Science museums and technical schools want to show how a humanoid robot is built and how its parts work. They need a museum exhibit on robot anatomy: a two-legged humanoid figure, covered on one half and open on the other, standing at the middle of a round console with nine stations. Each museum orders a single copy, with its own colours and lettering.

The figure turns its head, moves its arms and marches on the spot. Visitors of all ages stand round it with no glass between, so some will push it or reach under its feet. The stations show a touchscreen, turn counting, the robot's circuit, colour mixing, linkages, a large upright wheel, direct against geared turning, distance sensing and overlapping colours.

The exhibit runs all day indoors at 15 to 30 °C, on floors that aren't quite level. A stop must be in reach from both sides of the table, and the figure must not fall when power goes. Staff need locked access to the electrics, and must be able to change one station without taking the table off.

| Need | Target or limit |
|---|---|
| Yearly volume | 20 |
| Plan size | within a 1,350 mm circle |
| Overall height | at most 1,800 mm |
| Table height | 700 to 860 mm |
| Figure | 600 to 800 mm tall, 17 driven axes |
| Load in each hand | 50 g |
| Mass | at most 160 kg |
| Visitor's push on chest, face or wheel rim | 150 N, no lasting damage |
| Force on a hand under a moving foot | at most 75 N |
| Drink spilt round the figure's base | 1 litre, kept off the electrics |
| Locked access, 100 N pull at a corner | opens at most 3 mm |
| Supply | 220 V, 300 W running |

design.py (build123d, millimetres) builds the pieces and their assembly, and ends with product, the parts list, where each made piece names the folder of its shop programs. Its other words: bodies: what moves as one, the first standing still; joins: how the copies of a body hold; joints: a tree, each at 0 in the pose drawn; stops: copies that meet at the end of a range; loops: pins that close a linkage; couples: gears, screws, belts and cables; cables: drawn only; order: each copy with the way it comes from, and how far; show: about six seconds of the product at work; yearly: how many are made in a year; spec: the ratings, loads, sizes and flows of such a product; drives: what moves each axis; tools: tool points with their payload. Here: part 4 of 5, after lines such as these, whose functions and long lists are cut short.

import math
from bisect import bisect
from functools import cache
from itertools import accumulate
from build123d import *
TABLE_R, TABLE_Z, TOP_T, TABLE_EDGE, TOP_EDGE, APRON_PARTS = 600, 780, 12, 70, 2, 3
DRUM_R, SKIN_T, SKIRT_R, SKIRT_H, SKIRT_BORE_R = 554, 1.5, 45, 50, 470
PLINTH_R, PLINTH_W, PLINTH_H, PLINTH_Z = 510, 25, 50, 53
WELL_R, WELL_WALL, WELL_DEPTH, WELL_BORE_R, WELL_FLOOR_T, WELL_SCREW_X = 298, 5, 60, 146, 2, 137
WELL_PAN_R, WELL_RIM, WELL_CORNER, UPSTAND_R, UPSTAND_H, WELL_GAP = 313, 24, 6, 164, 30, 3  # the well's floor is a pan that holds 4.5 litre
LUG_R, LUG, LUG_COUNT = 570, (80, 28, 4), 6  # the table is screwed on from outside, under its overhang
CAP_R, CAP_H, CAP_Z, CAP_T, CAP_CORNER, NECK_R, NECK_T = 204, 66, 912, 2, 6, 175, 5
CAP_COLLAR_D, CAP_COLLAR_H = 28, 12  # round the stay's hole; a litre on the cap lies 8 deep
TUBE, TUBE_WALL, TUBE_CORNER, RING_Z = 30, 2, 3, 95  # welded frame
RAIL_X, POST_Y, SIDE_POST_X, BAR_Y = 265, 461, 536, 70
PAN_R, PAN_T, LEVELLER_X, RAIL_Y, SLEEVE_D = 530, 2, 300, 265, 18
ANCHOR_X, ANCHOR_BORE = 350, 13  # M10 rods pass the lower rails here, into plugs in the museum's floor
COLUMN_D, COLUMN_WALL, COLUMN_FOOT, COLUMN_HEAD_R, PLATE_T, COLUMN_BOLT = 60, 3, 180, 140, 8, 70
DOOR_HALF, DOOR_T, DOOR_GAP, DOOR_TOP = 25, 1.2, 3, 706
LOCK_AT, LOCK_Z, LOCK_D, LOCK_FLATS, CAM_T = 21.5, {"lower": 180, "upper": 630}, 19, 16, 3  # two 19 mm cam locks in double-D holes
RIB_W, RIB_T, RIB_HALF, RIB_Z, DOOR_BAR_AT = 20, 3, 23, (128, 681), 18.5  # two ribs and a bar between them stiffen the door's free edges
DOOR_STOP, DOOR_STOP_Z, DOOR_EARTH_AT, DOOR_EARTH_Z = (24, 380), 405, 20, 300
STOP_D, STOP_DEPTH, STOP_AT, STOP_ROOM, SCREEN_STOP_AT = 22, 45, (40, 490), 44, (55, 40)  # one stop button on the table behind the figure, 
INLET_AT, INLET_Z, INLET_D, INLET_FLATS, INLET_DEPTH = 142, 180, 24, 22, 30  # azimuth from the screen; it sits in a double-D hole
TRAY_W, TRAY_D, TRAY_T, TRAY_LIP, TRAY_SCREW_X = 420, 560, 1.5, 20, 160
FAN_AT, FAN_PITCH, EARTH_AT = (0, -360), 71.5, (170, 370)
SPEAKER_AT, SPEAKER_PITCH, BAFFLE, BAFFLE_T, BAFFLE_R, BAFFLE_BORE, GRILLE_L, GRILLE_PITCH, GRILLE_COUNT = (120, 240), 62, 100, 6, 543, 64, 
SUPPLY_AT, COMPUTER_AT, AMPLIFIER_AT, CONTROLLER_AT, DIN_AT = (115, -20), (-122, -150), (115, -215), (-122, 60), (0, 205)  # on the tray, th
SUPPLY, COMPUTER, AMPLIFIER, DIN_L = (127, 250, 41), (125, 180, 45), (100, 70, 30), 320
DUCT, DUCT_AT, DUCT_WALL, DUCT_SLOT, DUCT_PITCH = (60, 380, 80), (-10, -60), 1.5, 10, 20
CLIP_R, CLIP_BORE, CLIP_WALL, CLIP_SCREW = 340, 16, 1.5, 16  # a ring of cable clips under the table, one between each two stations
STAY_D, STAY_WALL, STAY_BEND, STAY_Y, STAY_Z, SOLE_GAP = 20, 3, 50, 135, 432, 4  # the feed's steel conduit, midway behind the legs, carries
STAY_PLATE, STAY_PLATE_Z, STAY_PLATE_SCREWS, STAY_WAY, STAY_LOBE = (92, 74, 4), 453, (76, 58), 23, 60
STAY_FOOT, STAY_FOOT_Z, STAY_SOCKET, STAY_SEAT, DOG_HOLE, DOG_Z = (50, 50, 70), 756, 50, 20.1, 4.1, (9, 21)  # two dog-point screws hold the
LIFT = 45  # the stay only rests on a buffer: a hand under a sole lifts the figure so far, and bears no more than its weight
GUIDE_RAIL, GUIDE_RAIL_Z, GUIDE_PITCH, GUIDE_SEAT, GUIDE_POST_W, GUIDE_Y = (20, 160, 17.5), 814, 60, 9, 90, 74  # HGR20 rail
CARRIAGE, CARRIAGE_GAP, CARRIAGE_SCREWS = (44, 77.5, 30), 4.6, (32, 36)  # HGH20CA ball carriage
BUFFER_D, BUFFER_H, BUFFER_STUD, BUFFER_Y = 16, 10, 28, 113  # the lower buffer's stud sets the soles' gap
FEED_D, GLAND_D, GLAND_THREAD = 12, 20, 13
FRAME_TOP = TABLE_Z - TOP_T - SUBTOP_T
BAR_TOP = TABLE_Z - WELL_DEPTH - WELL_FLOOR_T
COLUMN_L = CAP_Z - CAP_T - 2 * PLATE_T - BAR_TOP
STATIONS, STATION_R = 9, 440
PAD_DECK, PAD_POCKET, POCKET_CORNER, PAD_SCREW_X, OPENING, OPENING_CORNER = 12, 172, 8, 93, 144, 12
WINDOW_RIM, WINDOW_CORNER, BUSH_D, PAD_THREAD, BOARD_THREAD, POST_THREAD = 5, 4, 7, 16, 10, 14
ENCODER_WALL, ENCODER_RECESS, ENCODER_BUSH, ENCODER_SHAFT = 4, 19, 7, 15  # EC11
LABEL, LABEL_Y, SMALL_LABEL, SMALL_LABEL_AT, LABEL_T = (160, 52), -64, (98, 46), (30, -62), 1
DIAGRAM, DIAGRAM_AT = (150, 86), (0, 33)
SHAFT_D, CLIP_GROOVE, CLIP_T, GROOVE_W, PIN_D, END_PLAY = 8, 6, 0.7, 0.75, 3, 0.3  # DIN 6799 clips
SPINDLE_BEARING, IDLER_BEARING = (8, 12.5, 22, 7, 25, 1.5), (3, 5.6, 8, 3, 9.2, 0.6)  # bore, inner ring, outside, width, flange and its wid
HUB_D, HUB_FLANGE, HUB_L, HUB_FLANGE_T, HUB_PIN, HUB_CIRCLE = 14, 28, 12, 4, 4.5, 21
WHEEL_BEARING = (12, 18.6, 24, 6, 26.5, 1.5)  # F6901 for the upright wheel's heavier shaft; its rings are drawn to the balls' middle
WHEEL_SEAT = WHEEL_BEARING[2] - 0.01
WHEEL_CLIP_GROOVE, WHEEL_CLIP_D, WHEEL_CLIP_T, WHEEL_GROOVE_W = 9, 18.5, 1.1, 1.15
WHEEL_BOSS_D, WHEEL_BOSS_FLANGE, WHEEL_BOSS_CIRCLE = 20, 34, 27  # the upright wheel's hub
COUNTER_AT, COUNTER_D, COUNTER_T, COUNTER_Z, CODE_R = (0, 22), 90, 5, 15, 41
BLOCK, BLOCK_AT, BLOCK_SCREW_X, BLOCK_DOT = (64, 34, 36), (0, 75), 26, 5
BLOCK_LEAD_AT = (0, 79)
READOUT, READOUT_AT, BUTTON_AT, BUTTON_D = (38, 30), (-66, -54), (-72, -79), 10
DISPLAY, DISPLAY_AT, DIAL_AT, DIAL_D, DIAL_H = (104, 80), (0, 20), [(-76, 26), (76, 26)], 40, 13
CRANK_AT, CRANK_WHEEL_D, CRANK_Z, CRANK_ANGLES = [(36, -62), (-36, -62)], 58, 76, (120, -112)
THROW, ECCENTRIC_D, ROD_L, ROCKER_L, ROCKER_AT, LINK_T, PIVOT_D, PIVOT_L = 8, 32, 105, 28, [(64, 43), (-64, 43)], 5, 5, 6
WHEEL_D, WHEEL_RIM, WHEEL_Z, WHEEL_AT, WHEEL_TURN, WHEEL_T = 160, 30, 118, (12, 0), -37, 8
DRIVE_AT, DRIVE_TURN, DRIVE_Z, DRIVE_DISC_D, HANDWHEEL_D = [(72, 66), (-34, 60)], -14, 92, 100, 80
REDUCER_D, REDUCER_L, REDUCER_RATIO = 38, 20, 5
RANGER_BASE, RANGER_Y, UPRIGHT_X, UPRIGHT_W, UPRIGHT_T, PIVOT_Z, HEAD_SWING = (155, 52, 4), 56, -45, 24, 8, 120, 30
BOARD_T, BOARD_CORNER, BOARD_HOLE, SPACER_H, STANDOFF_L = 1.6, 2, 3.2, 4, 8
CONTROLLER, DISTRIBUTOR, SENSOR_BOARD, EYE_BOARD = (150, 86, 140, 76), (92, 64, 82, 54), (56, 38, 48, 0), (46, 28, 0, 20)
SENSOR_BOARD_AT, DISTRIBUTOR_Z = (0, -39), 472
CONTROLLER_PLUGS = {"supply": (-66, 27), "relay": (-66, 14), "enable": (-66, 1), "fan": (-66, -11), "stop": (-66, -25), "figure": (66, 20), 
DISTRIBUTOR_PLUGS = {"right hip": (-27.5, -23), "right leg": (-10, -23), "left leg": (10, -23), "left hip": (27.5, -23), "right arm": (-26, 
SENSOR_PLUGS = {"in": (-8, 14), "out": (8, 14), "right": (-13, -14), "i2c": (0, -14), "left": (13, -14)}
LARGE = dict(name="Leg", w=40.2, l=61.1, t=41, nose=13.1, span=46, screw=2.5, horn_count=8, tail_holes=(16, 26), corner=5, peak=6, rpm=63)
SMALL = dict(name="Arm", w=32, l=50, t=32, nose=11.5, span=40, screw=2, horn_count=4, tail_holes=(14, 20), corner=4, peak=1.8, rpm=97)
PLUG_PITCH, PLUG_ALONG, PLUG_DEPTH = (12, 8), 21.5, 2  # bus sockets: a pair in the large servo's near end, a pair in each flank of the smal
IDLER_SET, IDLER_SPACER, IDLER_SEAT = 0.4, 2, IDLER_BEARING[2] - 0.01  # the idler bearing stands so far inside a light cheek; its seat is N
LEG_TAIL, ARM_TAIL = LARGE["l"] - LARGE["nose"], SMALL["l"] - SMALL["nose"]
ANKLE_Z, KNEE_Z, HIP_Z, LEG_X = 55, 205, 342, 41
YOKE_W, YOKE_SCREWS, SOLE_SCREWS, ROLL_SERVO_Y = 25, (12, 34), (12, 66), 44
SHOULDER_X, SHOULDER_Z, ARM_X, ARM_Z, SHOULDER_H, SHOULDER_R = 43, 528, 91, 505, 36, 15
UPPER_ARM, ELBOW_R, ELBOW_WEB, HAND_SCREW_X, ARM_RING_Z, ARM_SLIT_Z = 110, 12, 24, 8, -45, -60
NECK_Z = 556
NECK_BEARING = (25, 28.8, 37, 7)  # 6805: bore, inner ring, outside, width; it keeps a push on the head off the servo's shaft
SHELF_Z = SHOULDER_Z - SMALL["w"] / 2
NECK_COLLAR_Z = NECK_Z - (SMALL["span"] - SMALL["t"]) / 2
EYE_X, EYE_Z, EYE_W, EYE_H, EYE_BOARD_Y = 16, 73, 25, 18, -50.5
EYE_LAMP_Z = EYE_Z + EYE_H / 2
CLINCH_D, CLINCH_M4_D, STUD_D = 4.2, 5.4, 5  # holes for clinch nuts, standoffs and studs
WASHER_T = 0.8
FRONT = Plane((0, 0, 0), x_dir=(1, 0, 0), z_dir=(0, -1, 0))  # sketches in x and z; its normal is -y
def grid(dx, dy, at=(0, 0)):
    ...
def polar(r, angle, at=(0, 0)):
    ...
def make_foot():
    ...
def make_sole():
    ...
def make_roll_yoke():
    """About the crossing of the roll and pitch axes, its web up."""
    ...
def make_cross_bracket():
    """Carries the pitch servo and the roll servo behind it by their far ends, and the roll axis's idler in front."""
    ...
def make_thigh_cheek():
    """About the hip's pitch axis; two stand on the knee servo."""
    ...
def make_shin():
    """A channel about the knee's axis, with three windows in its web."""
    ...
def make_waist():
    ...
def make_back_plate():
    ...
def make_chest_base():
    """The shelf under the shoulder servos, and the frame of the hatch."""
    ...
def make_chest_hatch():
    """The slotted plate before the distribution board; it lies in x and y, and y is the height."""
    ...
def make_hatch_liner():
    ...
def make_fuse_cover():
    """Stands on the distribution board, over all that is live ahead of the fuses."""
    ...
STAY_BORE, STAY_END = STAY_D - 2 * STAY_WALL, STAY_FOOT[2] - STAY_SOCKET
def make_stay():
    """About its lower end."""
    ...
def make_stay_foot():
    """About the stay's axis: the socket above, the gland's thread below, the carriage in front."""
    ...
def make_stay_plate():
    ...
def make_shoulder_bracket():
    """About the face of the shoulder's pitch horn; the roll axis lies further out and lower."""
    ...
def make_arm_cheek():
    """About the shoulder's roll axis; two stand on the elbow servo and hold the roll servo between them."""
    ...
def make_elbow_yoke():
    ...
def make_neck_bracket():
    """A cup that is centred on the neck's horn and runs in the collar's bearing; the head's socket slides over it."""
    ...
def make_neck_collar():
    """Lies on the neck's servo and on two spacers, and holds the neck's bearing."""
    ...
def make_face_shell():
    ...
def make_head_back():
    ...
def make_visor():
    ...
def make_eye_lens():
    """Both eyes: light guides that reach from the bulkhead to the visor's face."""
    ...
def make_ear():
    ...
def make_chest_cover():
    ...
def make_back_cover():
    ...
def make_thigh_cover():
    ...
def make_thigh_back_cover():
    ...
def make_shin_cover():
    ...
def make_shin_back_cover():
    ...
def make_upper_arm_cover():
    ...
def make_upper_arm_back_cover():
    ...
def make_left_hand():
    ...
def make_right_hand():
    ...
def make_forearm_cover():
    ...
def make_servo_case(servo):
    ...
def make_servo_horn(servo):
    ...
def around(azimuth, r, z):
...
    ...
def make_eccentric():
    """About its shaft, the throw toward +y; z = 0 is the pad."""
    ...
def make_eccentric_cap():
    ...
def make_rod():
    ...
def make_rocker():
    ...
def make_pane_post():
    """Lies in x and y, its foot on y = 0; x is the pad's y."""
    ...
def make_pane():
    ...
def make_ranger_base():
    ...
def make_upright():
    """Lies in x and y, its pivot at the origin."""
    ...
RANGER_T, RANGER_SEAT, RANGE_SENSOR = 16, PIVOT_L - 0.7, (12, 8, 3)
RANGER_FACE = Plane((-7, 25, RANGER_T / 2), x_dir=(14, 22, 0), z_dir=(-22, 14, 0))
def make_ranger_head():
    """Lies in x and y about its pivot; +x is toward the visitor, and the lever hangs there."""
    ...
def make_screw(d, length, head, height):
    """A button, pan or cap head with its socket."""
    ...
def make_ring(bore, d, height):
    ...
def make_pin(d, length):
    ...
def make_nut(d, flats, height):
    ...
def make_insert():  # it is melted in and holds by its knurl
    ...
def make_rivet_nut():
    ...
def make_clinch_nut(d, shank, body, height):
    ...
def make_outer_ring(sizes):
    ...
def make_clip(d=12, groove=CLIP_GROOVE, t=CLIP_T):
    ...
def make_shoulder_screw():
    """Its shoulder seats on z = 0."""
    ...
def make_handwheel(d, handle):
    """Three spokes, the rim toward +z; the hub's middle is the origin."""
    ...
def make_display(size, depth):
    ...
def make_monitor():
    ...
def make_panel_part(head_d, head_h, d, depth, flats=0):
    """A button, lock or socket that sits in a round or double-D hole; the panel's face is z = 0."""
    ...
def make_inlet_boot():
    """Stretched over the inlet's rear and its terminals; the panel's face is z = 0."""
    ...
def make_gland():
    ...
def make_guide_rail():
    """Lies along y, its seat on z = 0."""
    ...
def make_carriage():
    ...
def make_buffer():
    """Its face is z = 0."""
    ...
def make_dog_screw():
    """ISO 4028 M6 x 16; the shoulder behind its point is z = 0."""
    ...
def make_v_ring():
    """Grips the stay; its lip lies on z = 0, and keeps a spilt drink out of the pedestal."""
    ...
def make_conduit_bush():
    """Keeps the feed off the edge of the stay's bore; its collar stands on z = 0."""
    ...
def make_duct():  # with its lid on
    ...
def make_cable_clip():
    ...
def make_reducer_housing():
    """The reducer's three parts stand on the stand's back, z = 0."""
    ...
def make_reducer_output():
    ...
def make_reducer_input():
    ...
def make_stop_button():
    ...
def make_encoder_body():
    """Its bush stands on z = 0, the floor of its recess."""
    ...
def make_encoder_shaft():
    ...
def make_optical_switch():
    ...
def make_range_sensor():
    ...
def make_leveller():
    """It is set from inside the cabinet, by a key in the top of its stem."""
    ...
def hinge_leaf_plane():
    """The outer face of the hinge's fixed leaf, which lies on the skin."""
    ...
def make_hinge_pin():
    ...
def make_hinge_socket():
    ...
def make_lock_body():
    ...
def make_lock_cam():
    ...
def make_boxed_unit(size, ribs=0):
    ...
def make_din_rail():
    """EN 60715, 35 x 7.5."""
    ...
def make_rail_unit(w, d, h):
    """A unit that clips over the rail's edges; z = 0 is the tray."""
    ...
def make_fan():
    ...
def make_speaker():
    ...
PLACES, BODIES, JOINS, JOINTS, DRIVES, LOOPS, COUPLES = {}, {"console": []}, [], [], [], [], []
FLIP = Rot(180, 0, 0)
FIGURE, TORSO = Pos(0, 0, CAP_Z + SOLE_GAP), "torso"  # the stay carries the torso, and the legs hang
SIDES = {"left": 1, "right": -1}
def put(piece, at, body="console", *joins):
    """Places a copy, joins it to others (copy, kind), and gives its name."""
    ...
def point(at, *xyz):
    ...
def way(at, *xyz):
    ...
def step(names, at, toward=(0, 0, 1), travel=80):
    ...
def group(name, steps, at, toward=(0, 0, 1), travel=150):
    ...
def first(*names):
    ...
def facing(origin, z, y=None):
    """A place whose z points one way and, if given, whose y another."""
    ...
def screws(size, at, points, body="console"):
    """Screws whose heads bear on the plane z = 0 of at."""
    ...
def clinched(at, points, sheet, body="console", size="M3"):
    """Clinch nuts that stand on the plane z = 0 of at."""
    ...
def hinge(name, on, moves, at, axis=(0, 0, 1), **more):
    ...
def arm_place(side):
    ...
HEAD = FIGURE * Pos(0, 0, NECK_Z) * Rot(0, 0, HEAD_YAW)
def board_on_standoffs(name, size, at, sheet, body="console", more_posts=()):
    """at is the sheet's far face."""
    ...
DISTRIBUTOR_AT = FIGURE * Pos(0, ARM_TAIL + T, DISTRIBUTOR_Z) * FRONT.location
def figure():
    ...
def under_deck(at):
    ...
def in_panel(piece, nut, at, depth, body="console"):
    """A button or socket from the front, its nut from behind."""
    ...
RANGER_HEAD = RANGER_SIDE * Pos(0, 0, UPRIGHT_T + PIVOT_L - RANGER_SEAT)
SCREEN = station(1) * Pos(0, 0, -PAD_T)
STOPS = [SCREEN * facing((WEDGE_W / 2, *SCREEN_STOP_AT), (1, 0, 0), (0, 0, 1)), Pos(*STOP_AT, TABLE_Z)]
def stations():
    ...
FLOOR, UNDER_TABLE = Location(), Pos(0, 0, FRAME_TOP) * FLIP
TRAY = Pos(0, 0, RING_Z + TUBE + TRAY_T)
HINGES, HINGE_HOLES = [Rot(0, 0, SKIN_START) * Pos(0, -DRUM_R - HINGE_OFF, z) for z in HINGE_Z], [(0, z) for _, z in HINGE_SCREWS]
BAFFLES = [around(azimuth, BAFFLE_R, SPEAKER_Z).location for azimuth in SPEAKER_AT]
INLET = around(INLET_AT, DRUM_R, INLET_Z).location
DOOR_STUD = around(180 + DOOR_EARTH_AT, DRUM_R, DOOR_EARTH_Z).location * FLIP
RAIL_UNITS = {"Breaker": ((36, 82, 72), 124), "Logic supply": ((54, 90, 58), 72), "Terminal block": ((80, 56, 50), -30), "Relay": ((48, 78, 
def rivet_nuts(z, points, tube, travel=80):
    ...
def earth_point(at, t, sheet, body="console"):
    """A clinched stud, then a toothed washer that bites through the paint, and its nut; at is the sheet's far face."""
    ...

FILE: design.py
def cabinet():
    weld = lambda *names: [(name, "weld") for name in names]
    low = put("Frame ring", Pos(0, 0, RING_Z + TUBE / 2))
    rails = [put("Lower rail", Rot(0, 0, turn) * Pos(0, RAIL_Y, RING_Z + TUBE / 2), "console", *weld(low)) for turn in (0, 180)]
    posts = [put("Post", Pos(*q, RING_Z + TUBE), "console", *weld(low)) for q in grid(2 * RAIL_X, 2 * POST_Y) + grid(2 * SIDE_POST_X, 0)]
    upper = [put("Upper rail", Pos(x, 0, BAR_TOP - TUBE / 2) * Rot(0, 0, 90), "console", *weld(*posts[k:k + 2])) for k, x in ((0, -RAIL_X), (2, RAIL_X))]
    bars = [put("Cross bar", Pos(0, y, BAR_TOP - TUBE / 2), "console", *weld(*upper)) for y in (-BAR_Y, BAR_Y)]
    high = put("Frame ring", Pos(0, 0, FRAME_TOP - TUBE / 2), "console", *weld(*posts))
    baffles = [put("Baffle", at, "console", *weld(high)) for at in BAFFLES]
    pan = put("Floor pan", Pos(0, 0, RING_Z - PAN_T), "console", *weld(low, *rails))
    skirt = put("Skirt", Pos(0, 0, PLINTH_Z + SKIN_T), "console", *weld(low))
    wall = put("Drum skin", Pos(0, 0, FRAME_TOP) * Rot(0, 0, SKIN_START - 90), "console", *weld(low, high, skirt))
    lintel = put("Lintel", Pos(0, 0, FRAME_TOP) * Rot(0, 0, 90 - DOOR_HALF), "console", *weld(high, wall))
    strip_at = around(180 - DOOR_HALF, math.sqrt((DRUM_R - SKIN_T) ** 2 - (DOOR_STOP[0] / 2) ** 2) - SKIN_T, DOOR_STOP_Z).location
    strip = put("Door stop", strip_at, "console", *weld(wall))
    lugs = [put("Table lug", Rot(0, 0, k * 360 / LUG_COUNT) * Pos(LUG_R, 0, FRAME_TOP - LUG[2]), "console", *weld(wall)) for k in range(LUG_COUNT)]
    stud, *earth_nut = earth_point(Pos(*EARTH_AT, RING_Z - PAN_T), PAN_T, pan)
    flat_pan = [first(pan), clinched(Pos(0, 0, RING_Z - PAN_T) * Rot(0, 180, 0), fan_screws(), pan, size="M4"), stud]  # pressed in while the pan is a flat sheet
    down, on_pan, feet = (0, 0, -1), Pos(0, 0, RING_Z), grid(2 * LEVELLER_X, 2 * RAIL_Y)
    sleeves = [put("Leveller sleeve", on_pan * Pos(*q), "console", *weld(rails[q[1] < 0])) for q in feet]
    sleeves += [put("Anchor sleeve", on_pan * Pos(*q), "console", *weld(rails[q[1] < 0])) for q in grid(2 * ANCHOR_X, 2 * RAIL_Y)]
    steps = [first(low), step(rails, FLOOR), step(sleeves, FLOOR), step(posts, FLOOR), step(upper, FLOOR), step(bars, FLOOR), step(high, FLOOR), *(step(name, at) for name, at in zip(baffles, BAFFLES)), *group("floor pan", flat_pan, FLOOR, down, 80), step(skirt, FLOOR, down),
             step(wall, FLOOR, travel=700), step(lintel, FLOOR), step(lugs, FLOOR), {"put": [strip], "path": [way(strip_at, 0, 0, -3), way(strip_at, 150, 0, -40), [0, 200, 0]]}]
    for at in HINGES:
        inside = at * hinge_leaf_plane().location * Pos(0, 0, -3 - SKIN_T) * Rot(0, 180, 0)
        steps.append({"put": clinched(inside, HINGE_HOLES, wall)["put"], "path": [way(inside, 0, 0, 4), [150, 0, 0], [0, 200, 0]]})

    plinth = put("Plinth", Pos(0, 0, PLINTH_Z - PLINTH_H / 2))
    steps += [rivet_nuts(RING_Z + TUBE, tray_screws(), lambda q: rails[q[1] < 0], 750), rivet_nuts(BAR_TOP, well_screws(), lambda q: bars[q[1] > 0])]
    steps += [*group("plinth", [first(plinth), rivet_nuts(PLINTH_Z, plinth_screws(), lambda q: plinth)], FLOOR, down, 80), {**screws("M5x10", Pos(0, 0, PLINTH_Z + SKIN_T), plinth_screws()), "travel": 750},
              step([put("Leveller", Pos(*q)) for q in feet], FLOOR, down, 240), step([put("Leveller nut", Pos(*q, RING_Z + TUBE)) for q in feet], FLOOR, travel=750),
              *earth_nut, step(put("Fan", on_pan * Pos(*FAN_AT)), FLOOR), screws("M4x30", on_pan * Pos(*FAN_AT, 25), grid(FAN_PITCH, FAN_PITCH))]
    for at in BAFFLES:
        way_in = [way(at, 0, 0, -70), [0, 0, 200]]
        steps += [{"put": [put("Speaker", at * FLIP)], "path": way_in}, {"put": screws("M4x8", at * FLIP * Pos(0, 0, 2), grid(SPEAKER_PITCH, SPEAKER_PITCH))["put"], "path": way_in}]
    steps += [*in_panel("Mains inlet", "Inlet nut", INLET, SKIN_T + 0.25), step(put("Inlet boot", INLET, "console", ("Mains inlet-1", "press")), INLET, (0, 0, -1), 50)]

    tray = put("Tray", TRAY * Pos(0, 0, -TRAY_T))
    kit = [first(tray), clinched(TRAY * Pos(0, 0, -TRAY_T) * FLIP, [(x, -y) for x, y in unit_screws()], tray), *board_on_standoffs("Controller board", CONTROLLER, TRAY * Pos(*CONTROLLER_AT, -TRAY_T), tray)]
    for name, size, at in (("Servo supply", SUPPLY, SUPPLY_AT), ("Computer", COMPUTER, COMPUTER_AT), ("Amplifier", AMPLIFIER, AMPLIFIER_AT)):
        kit += [step(put(name, TRAY * Pos(*at)), FLOOR), screws("M3x8", TRAY * Pos(0, 0, 1.5), lug_holes(size, at))]
    rail = put("DIN rail", TRAY * Pos(*DIN_AT))
    units = [step(put(name, TRAY * Pos(DIN_AT[0] + x, DIN_AT[1]), "console", (rail, "clamp")), FLOOR, (-1, 0, 0), 210 + x) for name, (_, x) in RAIL_UNITS.items()]
    kit += [step(put("Duct", TRAY * Pos(*DUCT_AT), "console", (tray, "glue")), FLOOR), *group("rail", [first(rail), *units], FLOOR, travel=80), screws("M3x8", TRAY * Pos(0, 0, 1), grid(DIN_L - 20, 0, DIN_AT))]
    return [*steps, {"group": "tray", "steps": kit}, {"put": ["@tray"], "path": [[0, 0, 15], [0, 900, 0]]}, screws("M5x10", TRAY, tray_screws())]


def well():
    pan = put("Well floor", Pos(0, 0, BAR_TOP + WELL_FLOOR_T))
    upstand = put("Upstand", Pos(0, 0, BAR_TOP + WELL_FLOOR_T + UPSTAND_H) * Rot(0, 0, 90), "console", (pan, "weld"))
    return [*group("well", [first(pan), step(upstand, FLOOR)], FLOOR, travel=80), screws("M5x10", Pos(0, 0, BAR_TOP + WELL_FLOOR_T), well_screws())]


def table():
    """The table gets its stations, stop button, clips and leads on the bench, and goes on whole."""
    subtop = put("Subtop", Pos(0, 0, FRAME_TOP))
    top = put("Table top", Pos(0, 0, TABLE_Z - TOP_T), "console", (subtop, "glue"))  # an elastic bed, as the acrylic grows 1 across in the warm; its thickness is left out
    aprons = [put("Apron", Pos(0, 0, TABLE_Z - TOP_T) * Rot(0, 0, 90 + k * 360 / APRON_PARTS), "console", (top, "glue")) for k in range(APRON_PARTS)]
    wall = put("Well wall", Pos(0, 0, TABLE_Z - TOP_T) * Rot(0, 0, -90), "console", (top, "glue"))
    steps = [first(top), step(subtop, FLOOR, (0, 0, -1)), *(step(name, FLOOR, (0, 0, -1)) for name in [*aprons, wall]), *stations(), *in_panel("Stop button", "Stop button nut", STOPS[1], TOP_T)]
    steps += [step([put("Cable clip", clip_place(k)) for k in range(1, STATIONS + 1)], UNDER_TABLE), screws("4.8x16", UNDER_TABLE * Pos(0, 0, 3), [(x, -y) for x, y in clip_screws()])]
    return [*group("table", steps, FLOOR), screws("4.8x16", UNDER_TABLE * Pos(0, 0, LUG[2]), lug_screws())]


def lift():
    """The stay's foot runs on an upright ball guide, between two buffers. Only a load under a sole raises it, and it falls back by its weight."""
    face = lambda y, z: facing((0, y, z), (0, 1, 0), (0, 0, 1))
    middle, foot_at = STAY_FOOT_Z + STAY_FOOT[2] / 2, Pos(0, STAY_Y, STAY_FOOT_Z)
    rail, carriage = put("Guide rail", face(GUIDE_Y, GUIDE_RAIL_Z)), put("Carriage", face(GUIDE_Y, middle), TORSO)
    steps = [step([rail, carriage], FLOOR, (0, 1, 0), 120)]
    for points, shift in ((guide_screws()[1:], -22), (guide_screws()[:1], 10)):
        steps.append({**screws("M5x16", face(GUIDE_Y + GUIDE_SEAT, GUIDE_RAIL_Z), points), "aside": {carriage: [0, 0, shift]}})
    for z, plate, turn in ((STAY_FOOT_Z, BAR_TOP + PLATE_T, FLOOR), (STAY_FOOT_Z + STAY_FOOT[2] + LIFT, BAR_TOP + PLATE_T + COLUMN_L, FLIP)):
        at = Pos(0, BUFFER_Y, z) * turn
        buffer = put("Buffer", at)
        steps += group(buffer.lower(), [first(buffer), step(put("Buffer nut", Pos(0, BUFFER_Y, plate) * turn), at, (0, 0, -1), 20)], at, travel=20)
    foot = [first(put("Stay foot", foot_at, TORSO)), step(put("Gland", foot_at * FLIP, TORSO), FLOOR, (0, 0, -1), 20)]
    JOINTS.append({"name": "lift", "type": "slide", "on": "console", "moves": TORSO, "at": [0, GUIDE_Y + GUIDE_RAIL[2] / 2, middle], "axis": [0, 0, 1], "range": [0, LIFT], "holds_by": "load"})
    return [*steps, *group("stay foot", foot, FLOOR, (0, 1, 0), 80), screws("M5x55", face(GUIDE_Y + CARRIAGE[2] + STAY_FOOT[1], middle), grid(*CARRIAGE_SCREWS), TORSO)]


def pedestal():
    foot = put("Column foot", Pos(0, 0, BAR_TOP))
    column = put("Column", Pos(0, 0, BAR_TOP + PLATE_T), "console", (foot, "weld"))
    post = put("Guide post", Pos(0, GUIDE_Y, BAR_TOP + PLATE_T) * FRONT.location, "console", (foot, "weld"))
    plate = put("Column head", Pos(0, 0, CAP_Z - CAP_T - PLATE_T), "console", (column, "weld"), (post, "weld"))
    cap = put("Pedestal cap", Pos(0, 0, CAP_Z - CAP_T) * FLIP, "console", (plate, "glue"))  # cap and neck on elastic adhesive, whose thickness is left out
    collar = put("Cap collar", Pos(0, STAY_Y, CAP_Z), "console", (cap, "glue"))
    neck = put("Pedestal neck", Pos(0, 0, CAP_Z - CAP_T) * Rot(0, 0, 90), "console", (cap, "glue"))
    dogs = [put("Dog screw, thread lock", facing((STAY_D / 2, STAY_Y, STAY_FOOT_Z + STAY_END + z), (1, 0, 0)), TORSO) for z in DOG_Z]
    steps = [first(foot), step([column, post], FLOOR), step(plate, FLOOR), *lift(), step(cap, FLOOR), step(collar, FLOOR),
             *group("figure", figure(), FLOOR), step(dogs, FLOOR, (1, 0, 0), 30), step(neck, FLOOR, (0, 0, -1), 220)]
    return [*group("pedestal", steps, FLOOR), {**screws("M8x10", Pos(0, 0, BAR_TOP - TUBE_WALL) * FLIP, grid(2 * COLUMN_BOLT, 2 * BAR_Y)), "travel": 80}]


def door():
    leaf = put("Door", Pos(0, 0, DOOR_TOP) * Rot(0, 0, 90 - DOOR_ANGLE / 2), "door")
    ribs = [put("Door rib", Pos(0, 0, z + RIB_T) * Rot(0, 0, 90 - RIB_HALF), "door", (leaf, "weld")) for z in RIB_Z]
    bar = put("Door bar", Rot(0, 0, 90 - DOOR_BAR_AT) * Pos(DRUM_R - DOOR_T - RIB_W / 2, 0, RIB_Z[0] + RIB_T), "door", *((name, "weld") for name in (leaf, *ribs)))
    steps = [first(leaf), step(ribs, FLOOR, (0, -1, 0)), step(bar, FLOOR, (0, -1, 0))]
    steps += [*(step([put("Hinge pin", at), put("Hinge socket", at, "door", (leaf, "weld"))], at, (0, -1, 0), 30) for at in HINGES), *earth_point(DOOR_STUD, DOOR_T + 0.02, leaf, "door")]
    for name, z in LOCK_Z.items():
        lock, cam = around(180 - LOCK_AT, DRUM_R, z).location, f"{name} lock cam"
        steps += [step(put("Lock body", lock, "door"), lock, travel=20), step(put("Lock nut", lock * Pos(0, 0, -DOOR_T - 0.15) * FLIP, "door"), lock, (0, 0, -1), 20), step(put("Lock cam", lock, cam), lock, (0, 0, -1), 20)]
        hinge(f"{name} lock", "door", cam, lock, range=[0, 90])
    hinge("door", "console", "door", HINGES[0], range=[0, 170], after={f"{name} lock": 90 for name in LOCK_Z})
    edge = around(180 - DOOR_HALF, DRUM_R, 0).location
    hang = {"put": ["@door"], "turn": {"at": point(edge), "axis": [0, 0, -1], "angle": 8}, "path": [[-35, 20, 0], [0, 200, 0]]}
    return [{"group": "door", "steps": steps}, hang, *(screws("M3x8", at * hinge_leaf_plane().location, HINGE_HOLES) for at in HINGES)]


ORDER = [*cabinet(), *well(), *table(), *pedestal(), *door()]


# ---- Cables; each runs through its corners, which are rounded to three diameters and a little more
# Each lead that crosses a joint has a loop for that joint's whole range: in the chest, the shin, the head, behind the shoulder, under the pad
# In a leg's lead each servo has its own two cores from its own fuse, and only the bus pair is shared
# An arm's lead is one trunk; a short drop is spliced to it at each servo's plug, so that a socket carries only its own servo's current
CABLES = []
BLACK_LEAD, WHITE_LEAD, RED_LEAD, GREY_LEAD, EARTH = (f"{colour} rubber" for colour in ("black", "white", "red", "grey", "green"))


def via(body, at, *points):
    return [(body, (at * Pos(*q)).position) for q in points]


def cable(d, finish, *corners, radius=None):
    spots = [p for _, p in corners]
    legs = [(b - a).normalized() for a, b in zip(spots, spots[1:])]
    backs = [0, *((radius or 3.2 * d) * math.tan(math.radians(m.get_angle(n)) / 2) for m, n in zip(legs, legs[1:])), 0]
    room = [(b - a).length / max(u + v, 1e-6) for a, b, u, v in zip(spots, spots[1:], backs, backs[1:])]
    run = [(*corners[0], legs[0])]
    for k, (body, p) in enumerate(corners[1:-1], 1):
        back = backs[k] * min(1, room[k - 1], room[k])
        run += [(body, p - legs[k - 1] * back, legs[k - 1]), (body, p + legs[k] * back, legs[k])]
    run.append((*corners[-1], legs[-1]))
    run = [q for q, after in zip(run, run[1:]) if (after[1] - q[1]).length > 1 or q is run[0]] + run[-1:]
    CABLES.append({"d": d, "finish": finish, "through": [[body, [round(v, 2) for v in p], [round(v, 3) for v in n]] for body, p, n in run]})


def chest_plug(name, reach, pin=(0, 0)):
    """A lead's start on the distribution board, and its first corner in front of it."""
    return via(TORSO, DISTRIBUTOR_AT * Pos(*DISTRIBUTOR_PLUGS[name], STANDOFF_L + BOARD_T), (*pin, 0), (*pin, reach))


def leg_cables(side):
    on = lambda link, *points: via(link if link == TORSO else f"{side} {link}", FIGURE, *((SIDES[side] * x, y, z) for x, y, z in points))
    inner, outer, beside, floor = LEG_X - PLUG_PITCH[0] / 2, LEG_X + PLUG_PITCH[0] / 2, LEG_X - LARGE["span"] / 2 + 0.3, LARGE["nose"] - PLUG_DEPTH
    fore, behind = ROLL_SERVO_Y - PLUG_PITCH[0] / 2, LARGE["w"] / 2 + 2.4
    hip, knee, ankle = HIP_Z + floor, KNEE_Z - floor, ANKLE_Z - floor
    cable(3.5, BLACK_LEAD, *chest_plug(f"{side} hip", 32), *on(TORSO, (22, -1, 412), (14, 16, 402), (14, 16, 378)), *on("hip", (inner, 0, hip + 16), (inner, 0, hip)))
    cable(3.5, BLACK_LEAD, *on("hip", (inner, 0, hip), (inner, 0, hip + 16), (LEG_X, fore, hip + 16), (LEG_X, fore, hip)))
    cable(3.5, BLACK_LEAD, *chest_plug(f"{side} leg", 32), *on(TORSO, (11, -1, 416), (10, 24, 412), (10, 24, 378)), *on("hip", (16, 28, 362), (17, 43, 343)),
          *on("thigh", (beside, behind, 322), (beside, behind, 280), (32, behind, 268), (outer, behind, 226), (outer, behind, knee - 16), (outer, 0, knee - 16), (outer, 0, knee)))
    cable(3.5, BLACK_LEAD, *on("thigh", (outer, 0, knee), (outer, 0, knee - 15)), *on("shin", (29, -8, 176), (29, -8, 140), (beside, 23, 110), (beside, 23, 72)),
          *on("ankle", (beside, 42, 52), (beside, fore, ankle - 16), (LEG_X, fore, ankle - 16), (LEG_X, fore, ankle)))
    cable(3.5, BLACK_LEAD, *on("ankle", (LEG_X, fore, ankle), (LEG_X, fore, ankle - 16), (outer, 0, ankle - 16), (outer, 0, ankle)))


def arm_cables(side):
    s, half, along, floor = SIDES[side], PLUG_PITCH[1] / 2, PLUG_ALONG, SMALL["w"] / 2 - PLUG_DEPTH
    trunk = lambda *points: via(TORSO, FIGURE, *((s * x, y, z) for x, y, z in points))
    limb = lambda *points: via(f"{side} upper arm", arm_place(side), *((s * x, y, z) for x, y, z in points))
    x, top, elbow = SHOULDER_X + half, SHOULDER_Z + 24.5, along - UPPER_ARM
    cable(3, BLACK_LEAD, *chest_plug(f"{side} arm", 28), *trunk((22, 16, top), (x, along, top), (x, along, SHOULDER_Z + floor)))
    cable(3, BLACK_LEAD, *trunk((x, along, SHOULDER_Z + floor), (x, along, top), (64, 33, top), (68, 56, top - 30)),
          *limb((-4, 62, -58), (-10, 36, -60), (-25, 27, -along), (-25, half, -along), (-floor, half, -along)))
    cable(3, BLACK_LEAD, *limb((-floor, half, -along), (-25, half, -along), (-22.5, 10, -62), (-21, 26, elbow), (-half, 26, elbow), (-half, floor, elbow)))


def figure_cables():
    for side in SIDES:
        leg_cables(side)
        arm_cables(side)
    z = NECK_Z - SMALL["span"] / 2 - PLUG_PITCH[1] / 2
    cable(2.5, BLACK_LEAD, *chest_plug("neck", 30), *via(TORSO, FIGURE, (-19, 4, 505), (-23, PLUG_ALONG, 516), (-23, PLUG_ALONG, z), (PLUG_DEPTH - SMALL["w"] / 2, PLUG_ALONG, z)))
    cable(2, BLACK_LEAD, *chest_plug("eyes", 27), *via(TORSO, FIGURE, (9, 3, 515), (-3, -25, 515), (-3, -25, 566)), *via("head", HEAD, (0, -42, 36), (0, -28, 60), (0, -28, EYE_LAMP_Z), (0, EYE_BOARD_Y + BOARD_T, EYE_LAMP_Z)))
    # The feed runs inside the stay, gripped by the gland under its foot, and hangs in a bow for the lift; its poles and the bus pair part in the chest
    split = (0, ARM_TAIL - 6, STAY_Z)
    for d, finish, name, pin, x, z in ((5.5, BLACK_LEAD, "feed", (-8, 3), -3, -1), (5.5, RED_LEAD, "feed", (8, -3), 3, -1), (3, GREY_LEAD, "bus", (0, 0), 0, 3.5)):
        cable(d, finish, *chest_plug(name, 42, pin), *via(TORSO, FIGURE, (x, -11, STAY_Z + z), (x, split[1], STAY_Z + z)))
    block = rail_terminal("Terminal block", -1, 28)
    cable(FEED_D, WHITE_LEAD, *via(TORSO, FIGURE, split, (0, STAY_Y, STAY_Z)), *via(TORSO, FLOOR, (0, STAY_Y, 620)), *via("console", FLOOR, (-140, 160, 480), (*block[:2], 340), block), radius=STAY_BEND)


def rail_terminal(name, row, x):
    (_, d, h), along = RAIL_UNITS[name]
    return point(TRAY, DIN_AT[0] + along + x, DIN_AT[1] + row * 0.375 * d, 0.7 * h)


def unit_terminal(size, at, x):
    return point(TRAY, at[0] + x, at[1] + size[1] / 2 - 7, size[2] / 2)


def lead(d, finish, start, height, *way_on):
    """Rises from a terminal on the tray, crosses at a height, and goes on from above or below the next point."""
    cable(d, finish, *via("console", FLOOR, start, (*start[:2], height), (*way_on[0][:2], height), *way_on))


def to_duct(lane, start):
    """From a terminal into the duct, through the nearest slot or an open end; lane is a place across it and a height."""
    (x, y, _), across, z = start, DUCT_AT[0] + lane[0], TRAY.position.Z + lane[1]
    along, end = y - DUCT_AT[1], DUCT[1] / 2
    if abs(along) > end:
        return [start, (x, y, z), (across, DUCT_AT[1] + math.copysign(end + 18, along), z)]
    slot, wall = DUCT_AT[1] + DUCT_PITCH * round(along / DUCT_PITCH), DUCT_AT[0] + math.copysign(DUCT[0] / 2, x - DUCT_AT[0])
    return [start, (x, y, z), (across, y + (slot - y) * (across - x) / (wall - x), z)]


def ducted(d, finish, lane, start, end):
    cable(d, finish, *via("console", FLOOR, *to_duct(lane, start), *to_duct(lane, end)[::-1]))


def clipped(lane, a, b):
    """Corners under the table from station a to station b, through the clips between them; lane is a place in the clips."""
    r, z = (CLIP_R + lane[0]) / math.cos(math.pi / STATIONS), FRAME_TOP - CLIP_BORE / 2 - CLIP_WALL + lane[1]
    return [(*polar(r, -90 - (k - 1) * 360 / STATIONS), z) for k in range(a, b + (1 if b > a else -1), 1 if b > a else -1)]


def to_table(lane, start, ring):
    """Along the duct, out at its front end, and up to the clips."""
    run = to_duct(lane, start)
    x, _, z = run[-1]
    return [*run, (x, DUCT_AT[1] - DUCT[1] / 2 - 30, z), (*ring[0][:2], z + 120), *ring]


def cabinet_cables():
    supply = lambda x: unit_terminal(SUPPLY, SUPPLY_AT, x)
    amplifier = lambda x: unit_terminal(AMPLIFIER, AMPLIFIER_AT, x)
    computer = lambda x: unit_terminal(COMPUTER, COMPUTER_AT, x)
    board = lambda name: point(TRAY * Pos(*CONTROLLER_AT, STANDOFF_L - TRAY_T + BOARD_T), *CONTROLLER_PLUGS[name], 0)
    block = lambda row, x: rail_terminal("Terminal block", row, x)
    wired = lambda d, finish, *points: cable(d, finish, *via("console", FLOOR, *points))

    # The mains is sheathed, and stays on its own side of the duct
    stud = (*EARTH_AT, RING_Z + 14)
    lead(7, WHITE_LEAD, rail_terminal("Breaker", 1, 0), 232, point(INLET, 0, 1.6, -95), point(INLET, 0, 1.6, -INLET_DEPTH))
    lead(7, WHITE_LEAD, rail_terminal("Breaker", -1, 8), 215, supply(18))
    lead(6, WHITE_LEAD, rail_terminal("Breaker", -1, -8), 225, rail_terminal("Logic supply", 1, 10))
    cable(3, EARTH, *via("console", INLET, (0, -3.6, -INLET_DEPTH), (0, -3.6, -80)), *via("console", FLOOR, (*EARTH_AT, 150), stud))
    cable(3, EARTH, *via("console", FLOOR, stud, (EARTH_AT[0] - 20, EARTH_AT[1], RING_Z + 22), (EARTH_AT[0] - 60, EARTH_AT[1], RING_Z + 7), (-130, 380, RING_Z + 7), (-130, 380, 250), (-150, 420, 250), (-150, 420, 170)),
          *via("door", DOOR_STUD, (0, 130, 40), (0, 0, 40), (0, 0, 16)))
    lead(3, EARTH, supply(34), 240, (EARTH_AT[0] + 10, EARTH_AT[1] - 20, 140), stud)

    lead(5.5, RED_LEAD, supply(-32), 232, rail_terminal("Relay", -1, 12))
    lead(5.5, RED_LEAD, rail_terminal("Relay", 1, 12), 205, block(1, 14))
    lead(5.5, BLACK_LEAD, supply(-18), 222, block(1, 30))
    lead(5, BLACK_LEAD, rail_terminal("Logic supply", -1, -12), 212, block(1, -6))
    remote = point(TRAY * Pos(*SUPPLY_AT), -52, 100, SUPPLY[2])
    for d, finish, lane, start, end in (
            (4, BLACK_LEAD, (-18, 70), block(-1, -34), board("supply")), (4, BLACK_LEAD, (-12, 64), block(-1, -24), computer(-25)), (4, BLACK_LEAD, (12, 58), block(-1, 6), amplifier(-24)),
            (3, GREY_LEAD, (-6, 52), block(-1, -4), board("figure")), (3, BLACK_LEAD, (-18, 60), rail_terminal("Relay", -1, -12), board("relay")),
            (3, GREY_LEAD, (-18, 50), board("computer"), computer(30)), (3, GREY_LEAD, (6, 54), computer(15), amplifier(-8)), (3, GREY_LEAD, (0, 66), board("enable"), remote)):
        ducted(d, finish, lane, start, end)
    fan = (FAN_AT[0] - 38, FAN_AT[1] + 26)
    wired(3, BLACK_LEAD, *to_duct((-18, 34), board("fan")), (DUCT_AT[0] - 18, fan[1] + 40, TRAY.position.Z + 34), (*fan, TRAY.position.Z + 34), (*fan, RING_Z + 25))

    deck, below = SCREEN * DECK.location, FRAME_TOP - 60
    for d, x, lane, place, start in ((4, 12, (0, 70), (-4.5, 1), block(-1, -14)), (6, -8, (6, 64), (0, -4), computer(-5))):
        wired(d, BLACK_LEAD, *to_table(lane, start, clipped(place, 0, 1)), point(SCREEN, x, 30, below - TABLE_Z + 20), point(deck, x, 0, -45), point(deck, x, 0, 6))
    # The two stop buttons lie in series
    contact = lambda k, aside, z: point(STOPS[k], aside, 0, -STOP_DEPTH - z)
    wired(4, BLACK_LEAD, *to_table((18, 40), board("stop"), clipped((4.5, 1), 0, 1)), point(SCREEN, 45, 50, -55), contact(0, 4, 26), contact(0, 4, 0))
    wired(4, BLACK_LEAD, contact(0, -4, 0), contact(0, -4, 40), point(SCREEN, 20, 50, -50), *clipped((0, 4.5), 1, -3), contact(1, 0, 30), contact(1, 0, 0))
    for x, lane, at, ring in ((24, (18, 50), BAFFLES[0], clipped((-4.5, 1), 0, -2)), (8, (12, 46), BAFFLES[1], clipped((-4.5, 1), 1, 4))):
        wired(3, BLACK_LEAD, *to_table(lane, amplifier(x), ring), point(at, 0, 0, -60), point(at, 0, 0, -34))

    plug = lambda number, name, z=0: point(under_deck(station(number) * Pos(*SENSOR_BOARD_AT)), *SENSOR_PLUGS[name], SPACER_H + BOARD_T + z)
    drop = lambda number, name: [(*plug(number, name)[:2], clipped((0, -4), 1, 1)[0][2]), plug(number, name)]
    wired(4.5, GREY_LEAD, *to_table((-6, 42), board("stations"), clipped((0, -4), 1, 2)), *drop(2, "in"))
    for a, b in ((2, 4), (4, 8)):
        wired(4.5, GREY_LEAD, *drop(a, "out")[::-1], *clipped((0, -4), a, b), *drop(b, "in"))
    under, low = -PAD_DECK - 4, -PAD_DECK - 30
    for number, name, *way_on in (
            (2, "i2c", (-48, -50, low), (-50, -50, under), (READOUT_AT[0], READOUT_AT[1], under), (*READOUT_AT, -5)),
            (2, "right", (0, 50, low), (0, 52, under), (0, BLOCK_LEAD_AT[1] + 2, under), (0, BLOCK_LEAD_AT[1] + 2, COUNTER_Z + 2), (0, BLOCK_AT[1] - 1, COUNTER_Z + 2)),
            (4, "i2c", (*DISPLAY_AT, low), (*DISPLAY_AT, -7)),
            *((4, name, (x * 0.6, y, low), (x * 0.6, y, under - 1), (x * 0.85, y, under - 1), (x, y, -ENCODER_WALL - 6.5)) for name, (x, y) in zip(("left", "right"), DIAL_AT)),
            (8, "i2c", (UPRIGHT_X, RANGER_Y - 8, low), (UPRIGHT_X, RANGER_Y, under), (UPRIGHT_X, RANGER_Y, PIVOT_Z - 66), (UPRIGHT_X - 12, RANGER_Y, PIVOT_Z - 52), (UPRIGHT_X - 13, RANGER_Y - 26, PIVOT_Z - 24))):
        tip = via("ranger head", RANGER_HEAD * RANGER_FACE.location, (0, 0, -36), (0, 0, -RANGE_SENSOR[2])) if number == 8 else []
        cable(2, BLACK_LEAD, *via("console", FLOOR, plug(number, name), plug(number, name, -low - PAD_DECK - SPACER_H - BOARD_T)), *via("console", station(number), *way_on), *tip)
    for pin, y, finish in ((-1, -2.5, BLACK_LEAD), (3, 2.5, RED_LEAD)):
        start = under_deck(station(2) * Pos(*SENSOR_BOARD_AT)) * Pos(SENSOR_PLUGS["left"][0] + pin, SENSOR_PLUGS["left"][1], SPACER_H + BOARD_T)
        way_on = (-45, y - 56, low), (-48, y - 56, under), (BUTTON_AT[0] + 16, BUTTON_AT[1] + y, under), (BUTTON_AT[0] + BUTTON_D / 2 - 0.8, BUTTON_AT[1] + y, under)
        cable(1.2, finish, *via("console", start, (0, 0, 0), (0, 0, 12)), *via("console", station(2), *way_on))


figure_cables()
cabinet_cables()


def copies(name, piece):
    return [at * piece for at in PLACES[name]]


if __name__ == "__main__":
    assembly = Compound(children=[
        *copies("Frame ring", make_frame_ring()),  # Frame ring
        *copies("Lower rail", make_lower_rail()),  # Lower rail
        *copies("Post", make_post()),  # Post
        *copies("Upper rail", make_upper_rail()),  # Upper rail
        *copies("Cross bar", make_cross_bar()),  # Cross bar
        *copies("Floor pan", make_floor_pan()),  # Floor pan
        *copies("Skirt", make_skirt()),  # Skirt
        *copies("Drum skin", make_drum_skin()),  # Drum skin
        *copies("Door", make_door()),  # Door
        *copies("Door rib", make_door_rib()),  # Door rib
        *copies("Door bar", make_door_bar()),  # Door bar
        *copies("Lintel", make_lintel()),  # Lintel
        *copies("Door stop", make_door_stop()),  # Door stop
        *copies("Baffle", make_baffle()),  # Baffle
        *copies("Table lug", make_table_lug()),  # Table lug
        *copies("Plinth", make_plinth()),  # Plinth
        *copies("Tray", make_tray()),  # Tray
        *copies("Subtop", make_subtop()),  # Subtop
        *copies("Table top", make_table_top()),  # Table top
        *copies("Apron", make_apron()),  # Apron
        *copies("Well floor", make_well_floor()),  # Well floor
        *copies("Upstand", make_upstand()),  # Upstand
        *copies("Well wall", make_well_wall()),  # Well wall
        *copies("Pedestal cap", make_pedestal_cap()),  # Pedestal cap
        *copies("Cap collar", make_ring(STAY_WAY, CAP_COLLAR_D, CAP_COLLAR_H)),  # Cap collar
        *copies("Pedestal neck", make_pedestal_neck()),  # Pedestal neck
        *copies("Column", make_column()),  # Column
        *copies("Column foot", make_column_foot()),  # Column foot
        *copies("Column head", make_column_head()),  # Column head
        *copies("Guide post", make_guide_post()),  # Guide post
        *copies("Stay foot", make_stay_foot()),  # Stay foot
        *copies("Stay", make_stay()),  # Stay
        *copies("Stay plate", make_stay_plate()),  # Stay plate
        *copies("Screen base", make_screen_base()),  # Screen base
        *copies("Screen hood", make_screen_hood()),  # Screen hood
        *copies("Screen side", make_screen_side()),  # Screen side
        *copies("Screen stop side", make_screen_side(stop=True)),  # Screen stop side
        *copies("Bezel", make_bezel()),  # Bezel
        *copies("Pad 2", make_pad(2)),  # Pad 2
        *copies("Pad 3", make_pad(3)),  # Pad 3
        *copies("Pad 4", make_pad(4)),  # Pad 4
        *copies("Pad 5", make_pad(5)),  # Pad 5
        *copies("Pad 6", make_pad(6)),  # Pad 6
        *copies("Pad 7", make_pad(7)),  # Pad 7
        *copies("Pad 8", make_pad(8)),  # Pad 8
        *copies("Pad 9", make_pad(9)),  # Pad 9
        *copies("Label plate", make_label_plate(LABEL)),  # Label plate
        *copies("Small label plate", make_label_plate(SMALL_LABEL)),  # Small label plate
        *copies("Diagram plate", make_label_plate(DIAGRAM)),  # Diagram plate
        *copies("Blue shaft", make_shaft("Blue")),  # Blue shaft
        *copies("Yellow shaft", make_shaft("Yellow")),  # Yellow shaft
        *copies("Pink shaft", make_shaft("Pink")),  # Pink shaft
        *copies("Wheel shaft", make_shaft("Wheel")),  # Wheel shaft
        *copies("Drive shaft", make_shaft("Drive")),  # Drive shaft
        *copies("Geared shaft", make_shaft("Geared")),  # Geared shaft

        *copies("Crank shaft", make_shaft("Crank")),  # Crank shaft
        *copies("Hub", make_hub()),  # Hub
        *copies("Wheel hub", make_hub(WHEEL_BOSS_D, WHEEL_BOSS_FLANGE, WHEEL_BEARING[0], WHEEL_BOSS_CIRCLE)),  # Wheel hub
        *copies("Counter disc", make_counter_disc()),  # Counter disc
        *copies("Blue disc", make_colour_disc()),  # Blue disc
        *copies("Yellow disc", make_colour_disc()),  # Yellow disc
        *copies("Pink disc", make_colour_disc()),  # Pink disc
        *copies("Blue filter", make_filter()),  # Blue filter
        *copies("Yellow filter", make_filter()),  # Yellow filter
        *copies("Pink filter", make_filter()),  # Pink filter
        *copies("Drive disc", make_drive_disc()),  # Drive disc
        *copies("Upright wheel", make_upright_wheel()),  # Upright wheel
        *copies("Drive stand", make_stand(DRIVE_Z, reducer=True)),  # Drive stand
        *copies("Wheel stand", make_stand(WHEEL_Z, seat=WHEEL_SEAT)),  # Wheel stand
        *copies("Sensor block", make_sensor_block()),  # Sensor block
        *copies("Dial", make_dial()),  # Dial
        *copies("Guard post", make_guard_post()),  # Guard post
        *copies("Guard plate", make_guard_plate()),  # Guard plate
        *copies("Guard rail", make_guard_rail()),  # Guard rail
        *copies("Eccentric", make_eccentric()),  # Eccentric
        *copies("Eccentric cap", make_eccentric_cap()),  # Eccentric cap
        *copies("Rod", make_rod()),  # Rod
        *copies("Rocker", make_rocker()),  # Rocker
        *copies("Pane post", make_pane_post()),  # Pane post
        *copies("Pane", make_pane()),  # Pane
        *copies("Ranger base", make_ranger_base()),  # Ranger base
        *copies("Upright", make_upright()),  # Upright
        *copies("Ranger head", make_ranger_head()),  # Ranger head
        *copies("Foot", make_foot()),  # Foot
        *copies("Sole", make_sole()),  # Sole
        *copies("Ankle yoke", make_roll_yoke()),  # Ankle yoke
        *copies("Hip yoke", make_roll_yoke()),  # Hip yoke
        *copies("Ankle bracket", make_cross_bracket()),  # Ankle bracket
        *copies("Hip bracket", make_cross_bracket()),  # Hip bracket
        *copies("Shin", make_shin()),  # Shin
        *copies("Thigh cheek", make_thigh_cheek()),  # Thigh cheek
        *copies("Waist", make_waist()),  # Waist
        *copies("Back plate", make_back_plate()),  # Back plate
        *copies("Chest base", make_chest_base()),  # Chest base
        *copies("Chest hatch", make_chest_hatch()),  # Chest hatch
        *copies("Hatch liner", make_hatch_liner()),  # Hatch liner
        *copies("Fuse cover", make_fuse_cover()),  # Fuse cover
        *copies("Shoulder bracket left", make_shoulder_bracket()),  # Shoulder bracket left
        *copies("Shoulder bracket right", make_shoulder_bracket()),  # Shoulder bracket right
        *copies("Arm cheek", make_arm_cheek()),  # Arm cheek
        *copies("Elbow yoke", make_elbow_yoke()),  # Elbow yoke
        *copies("Neck bracket", make_neck_bracket()),  # Neck bracket
        *copies("Neck collar", make_neck_collar()),  # Neck collar
        *copies("Face shell", make_face_shell()),  # Face shell
        *copies("Head back", make_head_back()),  # Head back
        *copies("Ear", make_ear()),  # Ear
        *copies("Visor", make_visor()),  # Visor
        *copies("Eye lens", make_eye_lens()),  # Eye lens
        *copies("Chest cover", make_chest_cover()),  # Chest cover
        *copies("Back cover", make_back_cover()),  # Back cover
        *copies("Thigh cover", make_thigh_cover()),  # Thigh cover
        *copies("Thigh back cover", make_thigh_back_cover()),  # Thigh back cover
        *copies("Shin cover", make_shin_cover()),  # Shin cover
        *copies("Shin back cover", make_shin_back_cover()),  # Shin back cover
        *copies("Upper arm cover", make_upper_arm_cover()),  # Upper arm cover
        *copies("Upper arm back cover", make_upper_arm_back_cover()),  # Upper arm back cover
        *copies("Forearm cover", make_forearm_cover()),  # Forearm cover
        *copies("Right hand", make_right_hand()),  # Right hand
        *copies("Left hand", make_left_hand()),  # Left hand
        *copies("Controller board", make_board(CONTROLLER)),  # Controller board
        *copies("Distribution board", make_distribution_board()),  # Distribution board
        *copies("Sensor board", make_board(SENSOR_BOARD)),  # Sensor board
        *copies("Eye board", make_board(EYE_BOARD)),  # Eye board
        *copies("Leg servo", make_servo_case(LARGE)),  # Leg servo
        *copies("Leg servo horn", make_servo_horn(LARGE)),  # Leg servo horn
        *copies("Arm servo", make_servo_case(SMALL)),  # Arm servo
        *copies("Arm servo horn", make_servo_horn(SMALL)),  # Arm servo horn
        *copies("Idler bearing inner ring", make_ring(*IDLER_BEARING[:2], IDLER_BEARING[3])),  # Idler bearing inner ring
        *copies("Idler bearing outer ring", make_outer_ring(IDLER_BEARING)),  # Idler bearing outer ring
        *copies("Idler spacer", make_ring(3.2, IDLER_BEARING[1], IDLER_SPACER)),  # Idler spacer
        *copies("Neck bearing inner ring", make_ring(*NECK_BEARING[:2], NECK_BEARING[3])),  # Neck bearing inner ring
        *copies("Neck bearing outer ring", make_ring(NECK_BEARING[1] + 0.4, *NECK_BEARING[2:])),  # Neck bearing outer ring
        *copies("Neck spacer", make_nut(3, 5.5, NECK_COLLAR_Z - SHELF_Z)),  # Neck spacer
        *copies("Guide rail", make_guide_rail()),  # Guide rail
        *copies("Carriage", make_carriage()),  # Carriage
        *copies("Buffer", make_buffer()),  # Buffer
        *copies("Buffer nut", make_nut(6, 10, 5.2)),  # Buffer nut
        *copies("V-ring", make_v_ring()),  # V-ring
        *copies("Spindle bearing inner ring", make_ring(*SPINDLE_BEARING[:2], SPINDLE_BEARING[3])),  # Spindle bearing inner ring
        *copies("Spindle bearing outer ring", make_outer_ring(SPINDLE_BEARING)),  # Spindle bearing outer ring
        *copies("Wheel bearing inner ring", make_ring(*WHEEL_BEARING[:2], WHEEL_BEARING[3])),  # Wheel bearing inner ring
        *copies("Wheel bearing outer ring", make_outer_ring(WHEEL_BEARING)),  # Wheel bearing outer ring
        *copies("Clip", make_clip()),  # Clip
        *copies("Wheel clip", make_clip(WHEEL_CLIP_D, WHEEL_CLIP_GROOVE, WHEEL_CLIP_T)),  # Wheel clip
        *copies("Cross pin", make_ring(1.8, PIN_D + 0.04, HUB_D)),  # Cross pin
        *copies("Wheel pin", make_ring(1.8, PIN_D + 0.04, WHEEL_BOSS_D)),  # Wheel pin
        *copies("Stop pin", make_ring(1.8, PIN_D + 0.04, 12)),  # Stop pin
        *copies("Wave washer", make_ring(5.3, 10, PIVOT_L - RANGER_SEAT)),  # Wave washer
        *copies("Toothed washer", make_ring(5.3, 10, 0.6)),  # Toothed washer
        *copies("Shoulder screw, nylon patch", make_shoulder_screw()),  # Shoulder screw, nylon patch
        *copies("Insert", make_insert()),  # Insert
        *copies("Washer", make_ring(4.3, 9, WASHER_T)),  # Washer
        *copies("Rivet nut", make_rivet_nut()),  # Rivet nut
        *copies("Clinch nut M3", make_clinch_nut(3, CLINCH_D, 6.3, 1.5)),  # Clinch nut M3
        *copies("Clinch nut M4", make_clinch_nut(4, CLINCH_M4_D, 7.9, 2)),  # Clinch nut M4
        *copies("Standoff", make_ring(3, CLINCH_D, STANDOFF_L)),  # Standoff
        *copies("Board spacer", make_ring(3.2, 6, SPACER_H)),  # Board spacer
        *copies("Handwheel", make_handwheel(HANDWHEEL_D, 0)),  # Handwheel
        *copies("Crank wheel", make_handwheel(CRANK_WHEEL_D, 38)),  # Crank wheel
        *copies("Reducer housing", make_reducer_housing()),  # Reducer housing
        *copies("Reducer output", make_reducer_output()),  # Reducer output
        *copies("Reducer input", make_reducer_input()),  # Reducer input
        *copies("Monitor", make_monitor()),  # Monitor
        *copies("Display", make_display(DISPLAY, 7)),  # Display
        *copies("Readout", make_display(READOUT, 5)),  # Readout
        *copies("Push button", make_panel_part(13, 2, BUTTON_D, 18)),  # Push button
        *copies("Button nut", make_nut(BUTTON_D, 12, 2)),  # Button nut
        *copies("Encoder", make_encoder_body()),  # Encoder
        *copies("Encoder shaft", make_encoder_shaft()),  # Encoder shaft
        *copies("Encoder nut", make_nut(BUSH_D, 10, 2)),  # Encoder nut
        *copies("Optical switch", make_optical_switch()),  # Optical switch
        *copies("Range sensor", make_range_sensor()),  # Range sensor
        *copies("Leveller", make_leveller()),  # Leveller
        *copies("Leveller sleeve", make_ring(12, SLEEVE_D - 0.1, TUBE)),  # Leveller sleeve
        *copies("Anchor sleeve", make_ring(ANCHOR_BORE, SLEEVE_D - 0.1, TUBE)),  # Anchor sleeve
        *copies("Leveller nut", make_nut(12, 18, 10.8)),  # Leveller nut
        *copies("Earth stud", make_pin(STUD_D, 16)),  # Earth stud
        *copies("Earth nut", make_nut(5, 8, 4.7)),  # Earth nut
        *copies("Hinge pin", make_hinge_pin()),  # Hinge pin
        *copies("Hinge socket", make_hinge_socket()),  # Hinge socket
        *copies("Lock body", make_lock_body()),  # Lock body
        *copies("Lock cam", make_lock_cam()),  # Lock cam
        *copies("Lock nut", make_nut(LOCK_D, 22, 3)),  # Lock nut
        *copies("Stop button", make_stop_button()),  # Stop button
        *copies("Stop button nut", make_nut(STOP_D, 26, 5)),  # Stop button nut
        *copies("Mains inlet", make_panel_part(32, 8, INLET_D, INLET_DEPTH, INLET_FLATS)),  # Mains inlet
        *copies("Inlet nut", make_nut(INLET_D, 28, 5)),  # Inlet nut
        *copies("Inlet boot", make_inlet_boot()),  # Inlet boot
        *copies("Duct", make_duct()),  # Duct
        *copies("Cable clip", make_cable_clip()),  # Cable clip
        *copies("Gland", make_gland()),  # Gland
        *copies("Conduit bush", make_conduit_bush()),  # Conduit bush
        *copies("Fan", make_fan()),  # Fan
        *copies("Speaker", make_speaker()),  # Speaker
        *copies("Servo supply", make_boxed_unit(SUPPLY)),  # Servo supply
        *copies("Computer", make_boxed_unit(COMPUTER, 9)),  # Computer
        *copies("Amplifier", make_boxed_unit(AMPLIFIER)),  # Amplifier
        *copies("DIN rail", make_din_rail()),  # DIN rail
        *copies("Breaker", make_rail_unit(*RAIL_UNITS["Breaker"][0])),  # Breaker
        *copies("Terminal block", make_rail_unit(*RAIL_UNITS["Terminal block"][0])),  # Terminal block
        *copies("Relay", make_rail_unit(*RAIL_UNITS["Relay"][0])),  # Relay
        *copies("Logic supply", make_rail_unit(*RAIL_UNITS["Logic supply"][0])),  # Logic supply
        *copies("Screw M2x6, thread lock", make_screw(2, 6, 4, 1.6)),  # Screw M2x6, thread lock
        *copies("Screw M2.5x6, thread lock", make_screw(2.5, 6, 4.7, 1.4)),  # Screw M2.5x6, thread lock
        *copies("Screw M2.5x8, thread lock", make_screw(2.5, 8, 4.7, 1.4)),  # Screw M2.5x8, thread lock
        *copies("Screw M3x8, thread lock", make_screw(3, 8, 5.7, 1.65)),  # Screw M3x8, thread lock
        *copies("Screw M3x10", make_screw(3, 10, 5.7, 1.65)),  # Screw M3x10
        *copies("Screw M3x12", make_screw(3, 12, 5.7, 1.65)),  # Screw M3x12
        *copies("Screw M3x25, thread lock", make_screw(3, 25, 5.7, 1.65)),  # Screw M3x25, thread lock
        *copies("Screw M4x8, thread lock", make_screw(4, 8, 7.6, 2.2)),  # Screw M4x8, thread lock
        *copies("Screw M4x14", make_screw(4, 14, 7.6, 2.2)),  # Screw M4x14
        *copies("Screw M4x16", make_screw(4, 16, 7.6, 2.2)),  # Screw M4x16
        *copies("Screw M4x20", make_screw(4, 20, 7.6, 2.2)),  # Screw M4x20
        *copies("Screw M4x30", make_screw(4, 30, 7.6, 2.2)),  # Screw M4x30
        *copies("Screw M5x10, thread lock", make_screw(5, 10, 9.5, 2.75)),  # Screw M5x10, thread lock
        *copies("Screw M5x16, thread lock", make_screw(5, 16, 8.5, 5)),  # Screw M5x16, thread lock
        *copies("Screw M5x40", make_screw(5, 40, 9.5, 2.75)),  # Screw M5x40
        *copies("Screw M5x55, thread lock", make_screw(5, 55, 8.5, 5)),  # Screw M5x55, thread lock
        *copies("Dog screw, thread lock", make_dog_screw()),  # Dog screw, thread lock
        *copies("Screw M8x10, thread lock", make_screw(8, 10, 13, 8)),  # Screw M8x10, thread lock
        *copies("Screw 2.9x9.5", make_screw(2.9, 9.5, 5.5, 2.4)),  # Screw 2.9x9.5
        *copies("Screw 2.9x19", make_screw(2.9, 19, 5.5, 2.4)),  # Screw 2.9x19
        *copies("Screw 4.8x16", make_screw(4.8, 16, 9.1, 4)),  # Screw 4.8x16
    ])

ALUMINIUM, BAR, STEEL, STAY_STEEL, SHEET, GALVANISED = "aluminium 5052-H32", "aluminium 6061-T6", "mild steel S235", "structural steel S355", "steel DC01", "galvanised steel DX51D"
SHAFT_STEEL, ACRYLIC, ACETAL, NYLON, PLYWOOD = "alloy steel 42CrMo4", "acrylic", "acetal (POM)", "PA12", "plywood"  # the shafts' bar is bought quenched and tempered
RUBBER, POLYCARBONATE = "rubber EPDM", "PC V0"
ORANGE, DARK, FRAME, COVER, LEG_COVER, BLACK_PAINT = "#fb8148 paint", "#454545 paint", "#5a5a5a paint", "#f4f3f2 paint", "#d6d4d4 paint", "#202020 paint"
WHITE, TABLE_WHITE, PAD_WHITE, BLACK_PLASTIC, SERVO_BLACK = "#f8f8f8 plastic", "#e9e9e9 plastic", "#e4e4e4 plastic", "#181818 plastic", "#383838 plastic"
SILVER, GREY, CHARCOAL, BLACK = "aluminium", "grey anodised aluminium", "dark grey anodised aluminium", "black anodised aluminium"
LEG_SERVO, ARM_SERVO = "bus servo 12 V 6 N m, metal gears 200:1, magnetic encoder", "bus servo 12 V 1.8 N m, gears 254:1, magnetic encoder"
GUIDE = f"linear ball guide: rail HGR20 x {GUIDE_RAIL[1]} with carriage HGH20CA"
REDUCER = f"planetary reducer {REDUCER_D} x {REDUCER_L}, {REDUCER_RATIO}:1, 6 N m, input shaft 8, hollow output 8 with a flat"
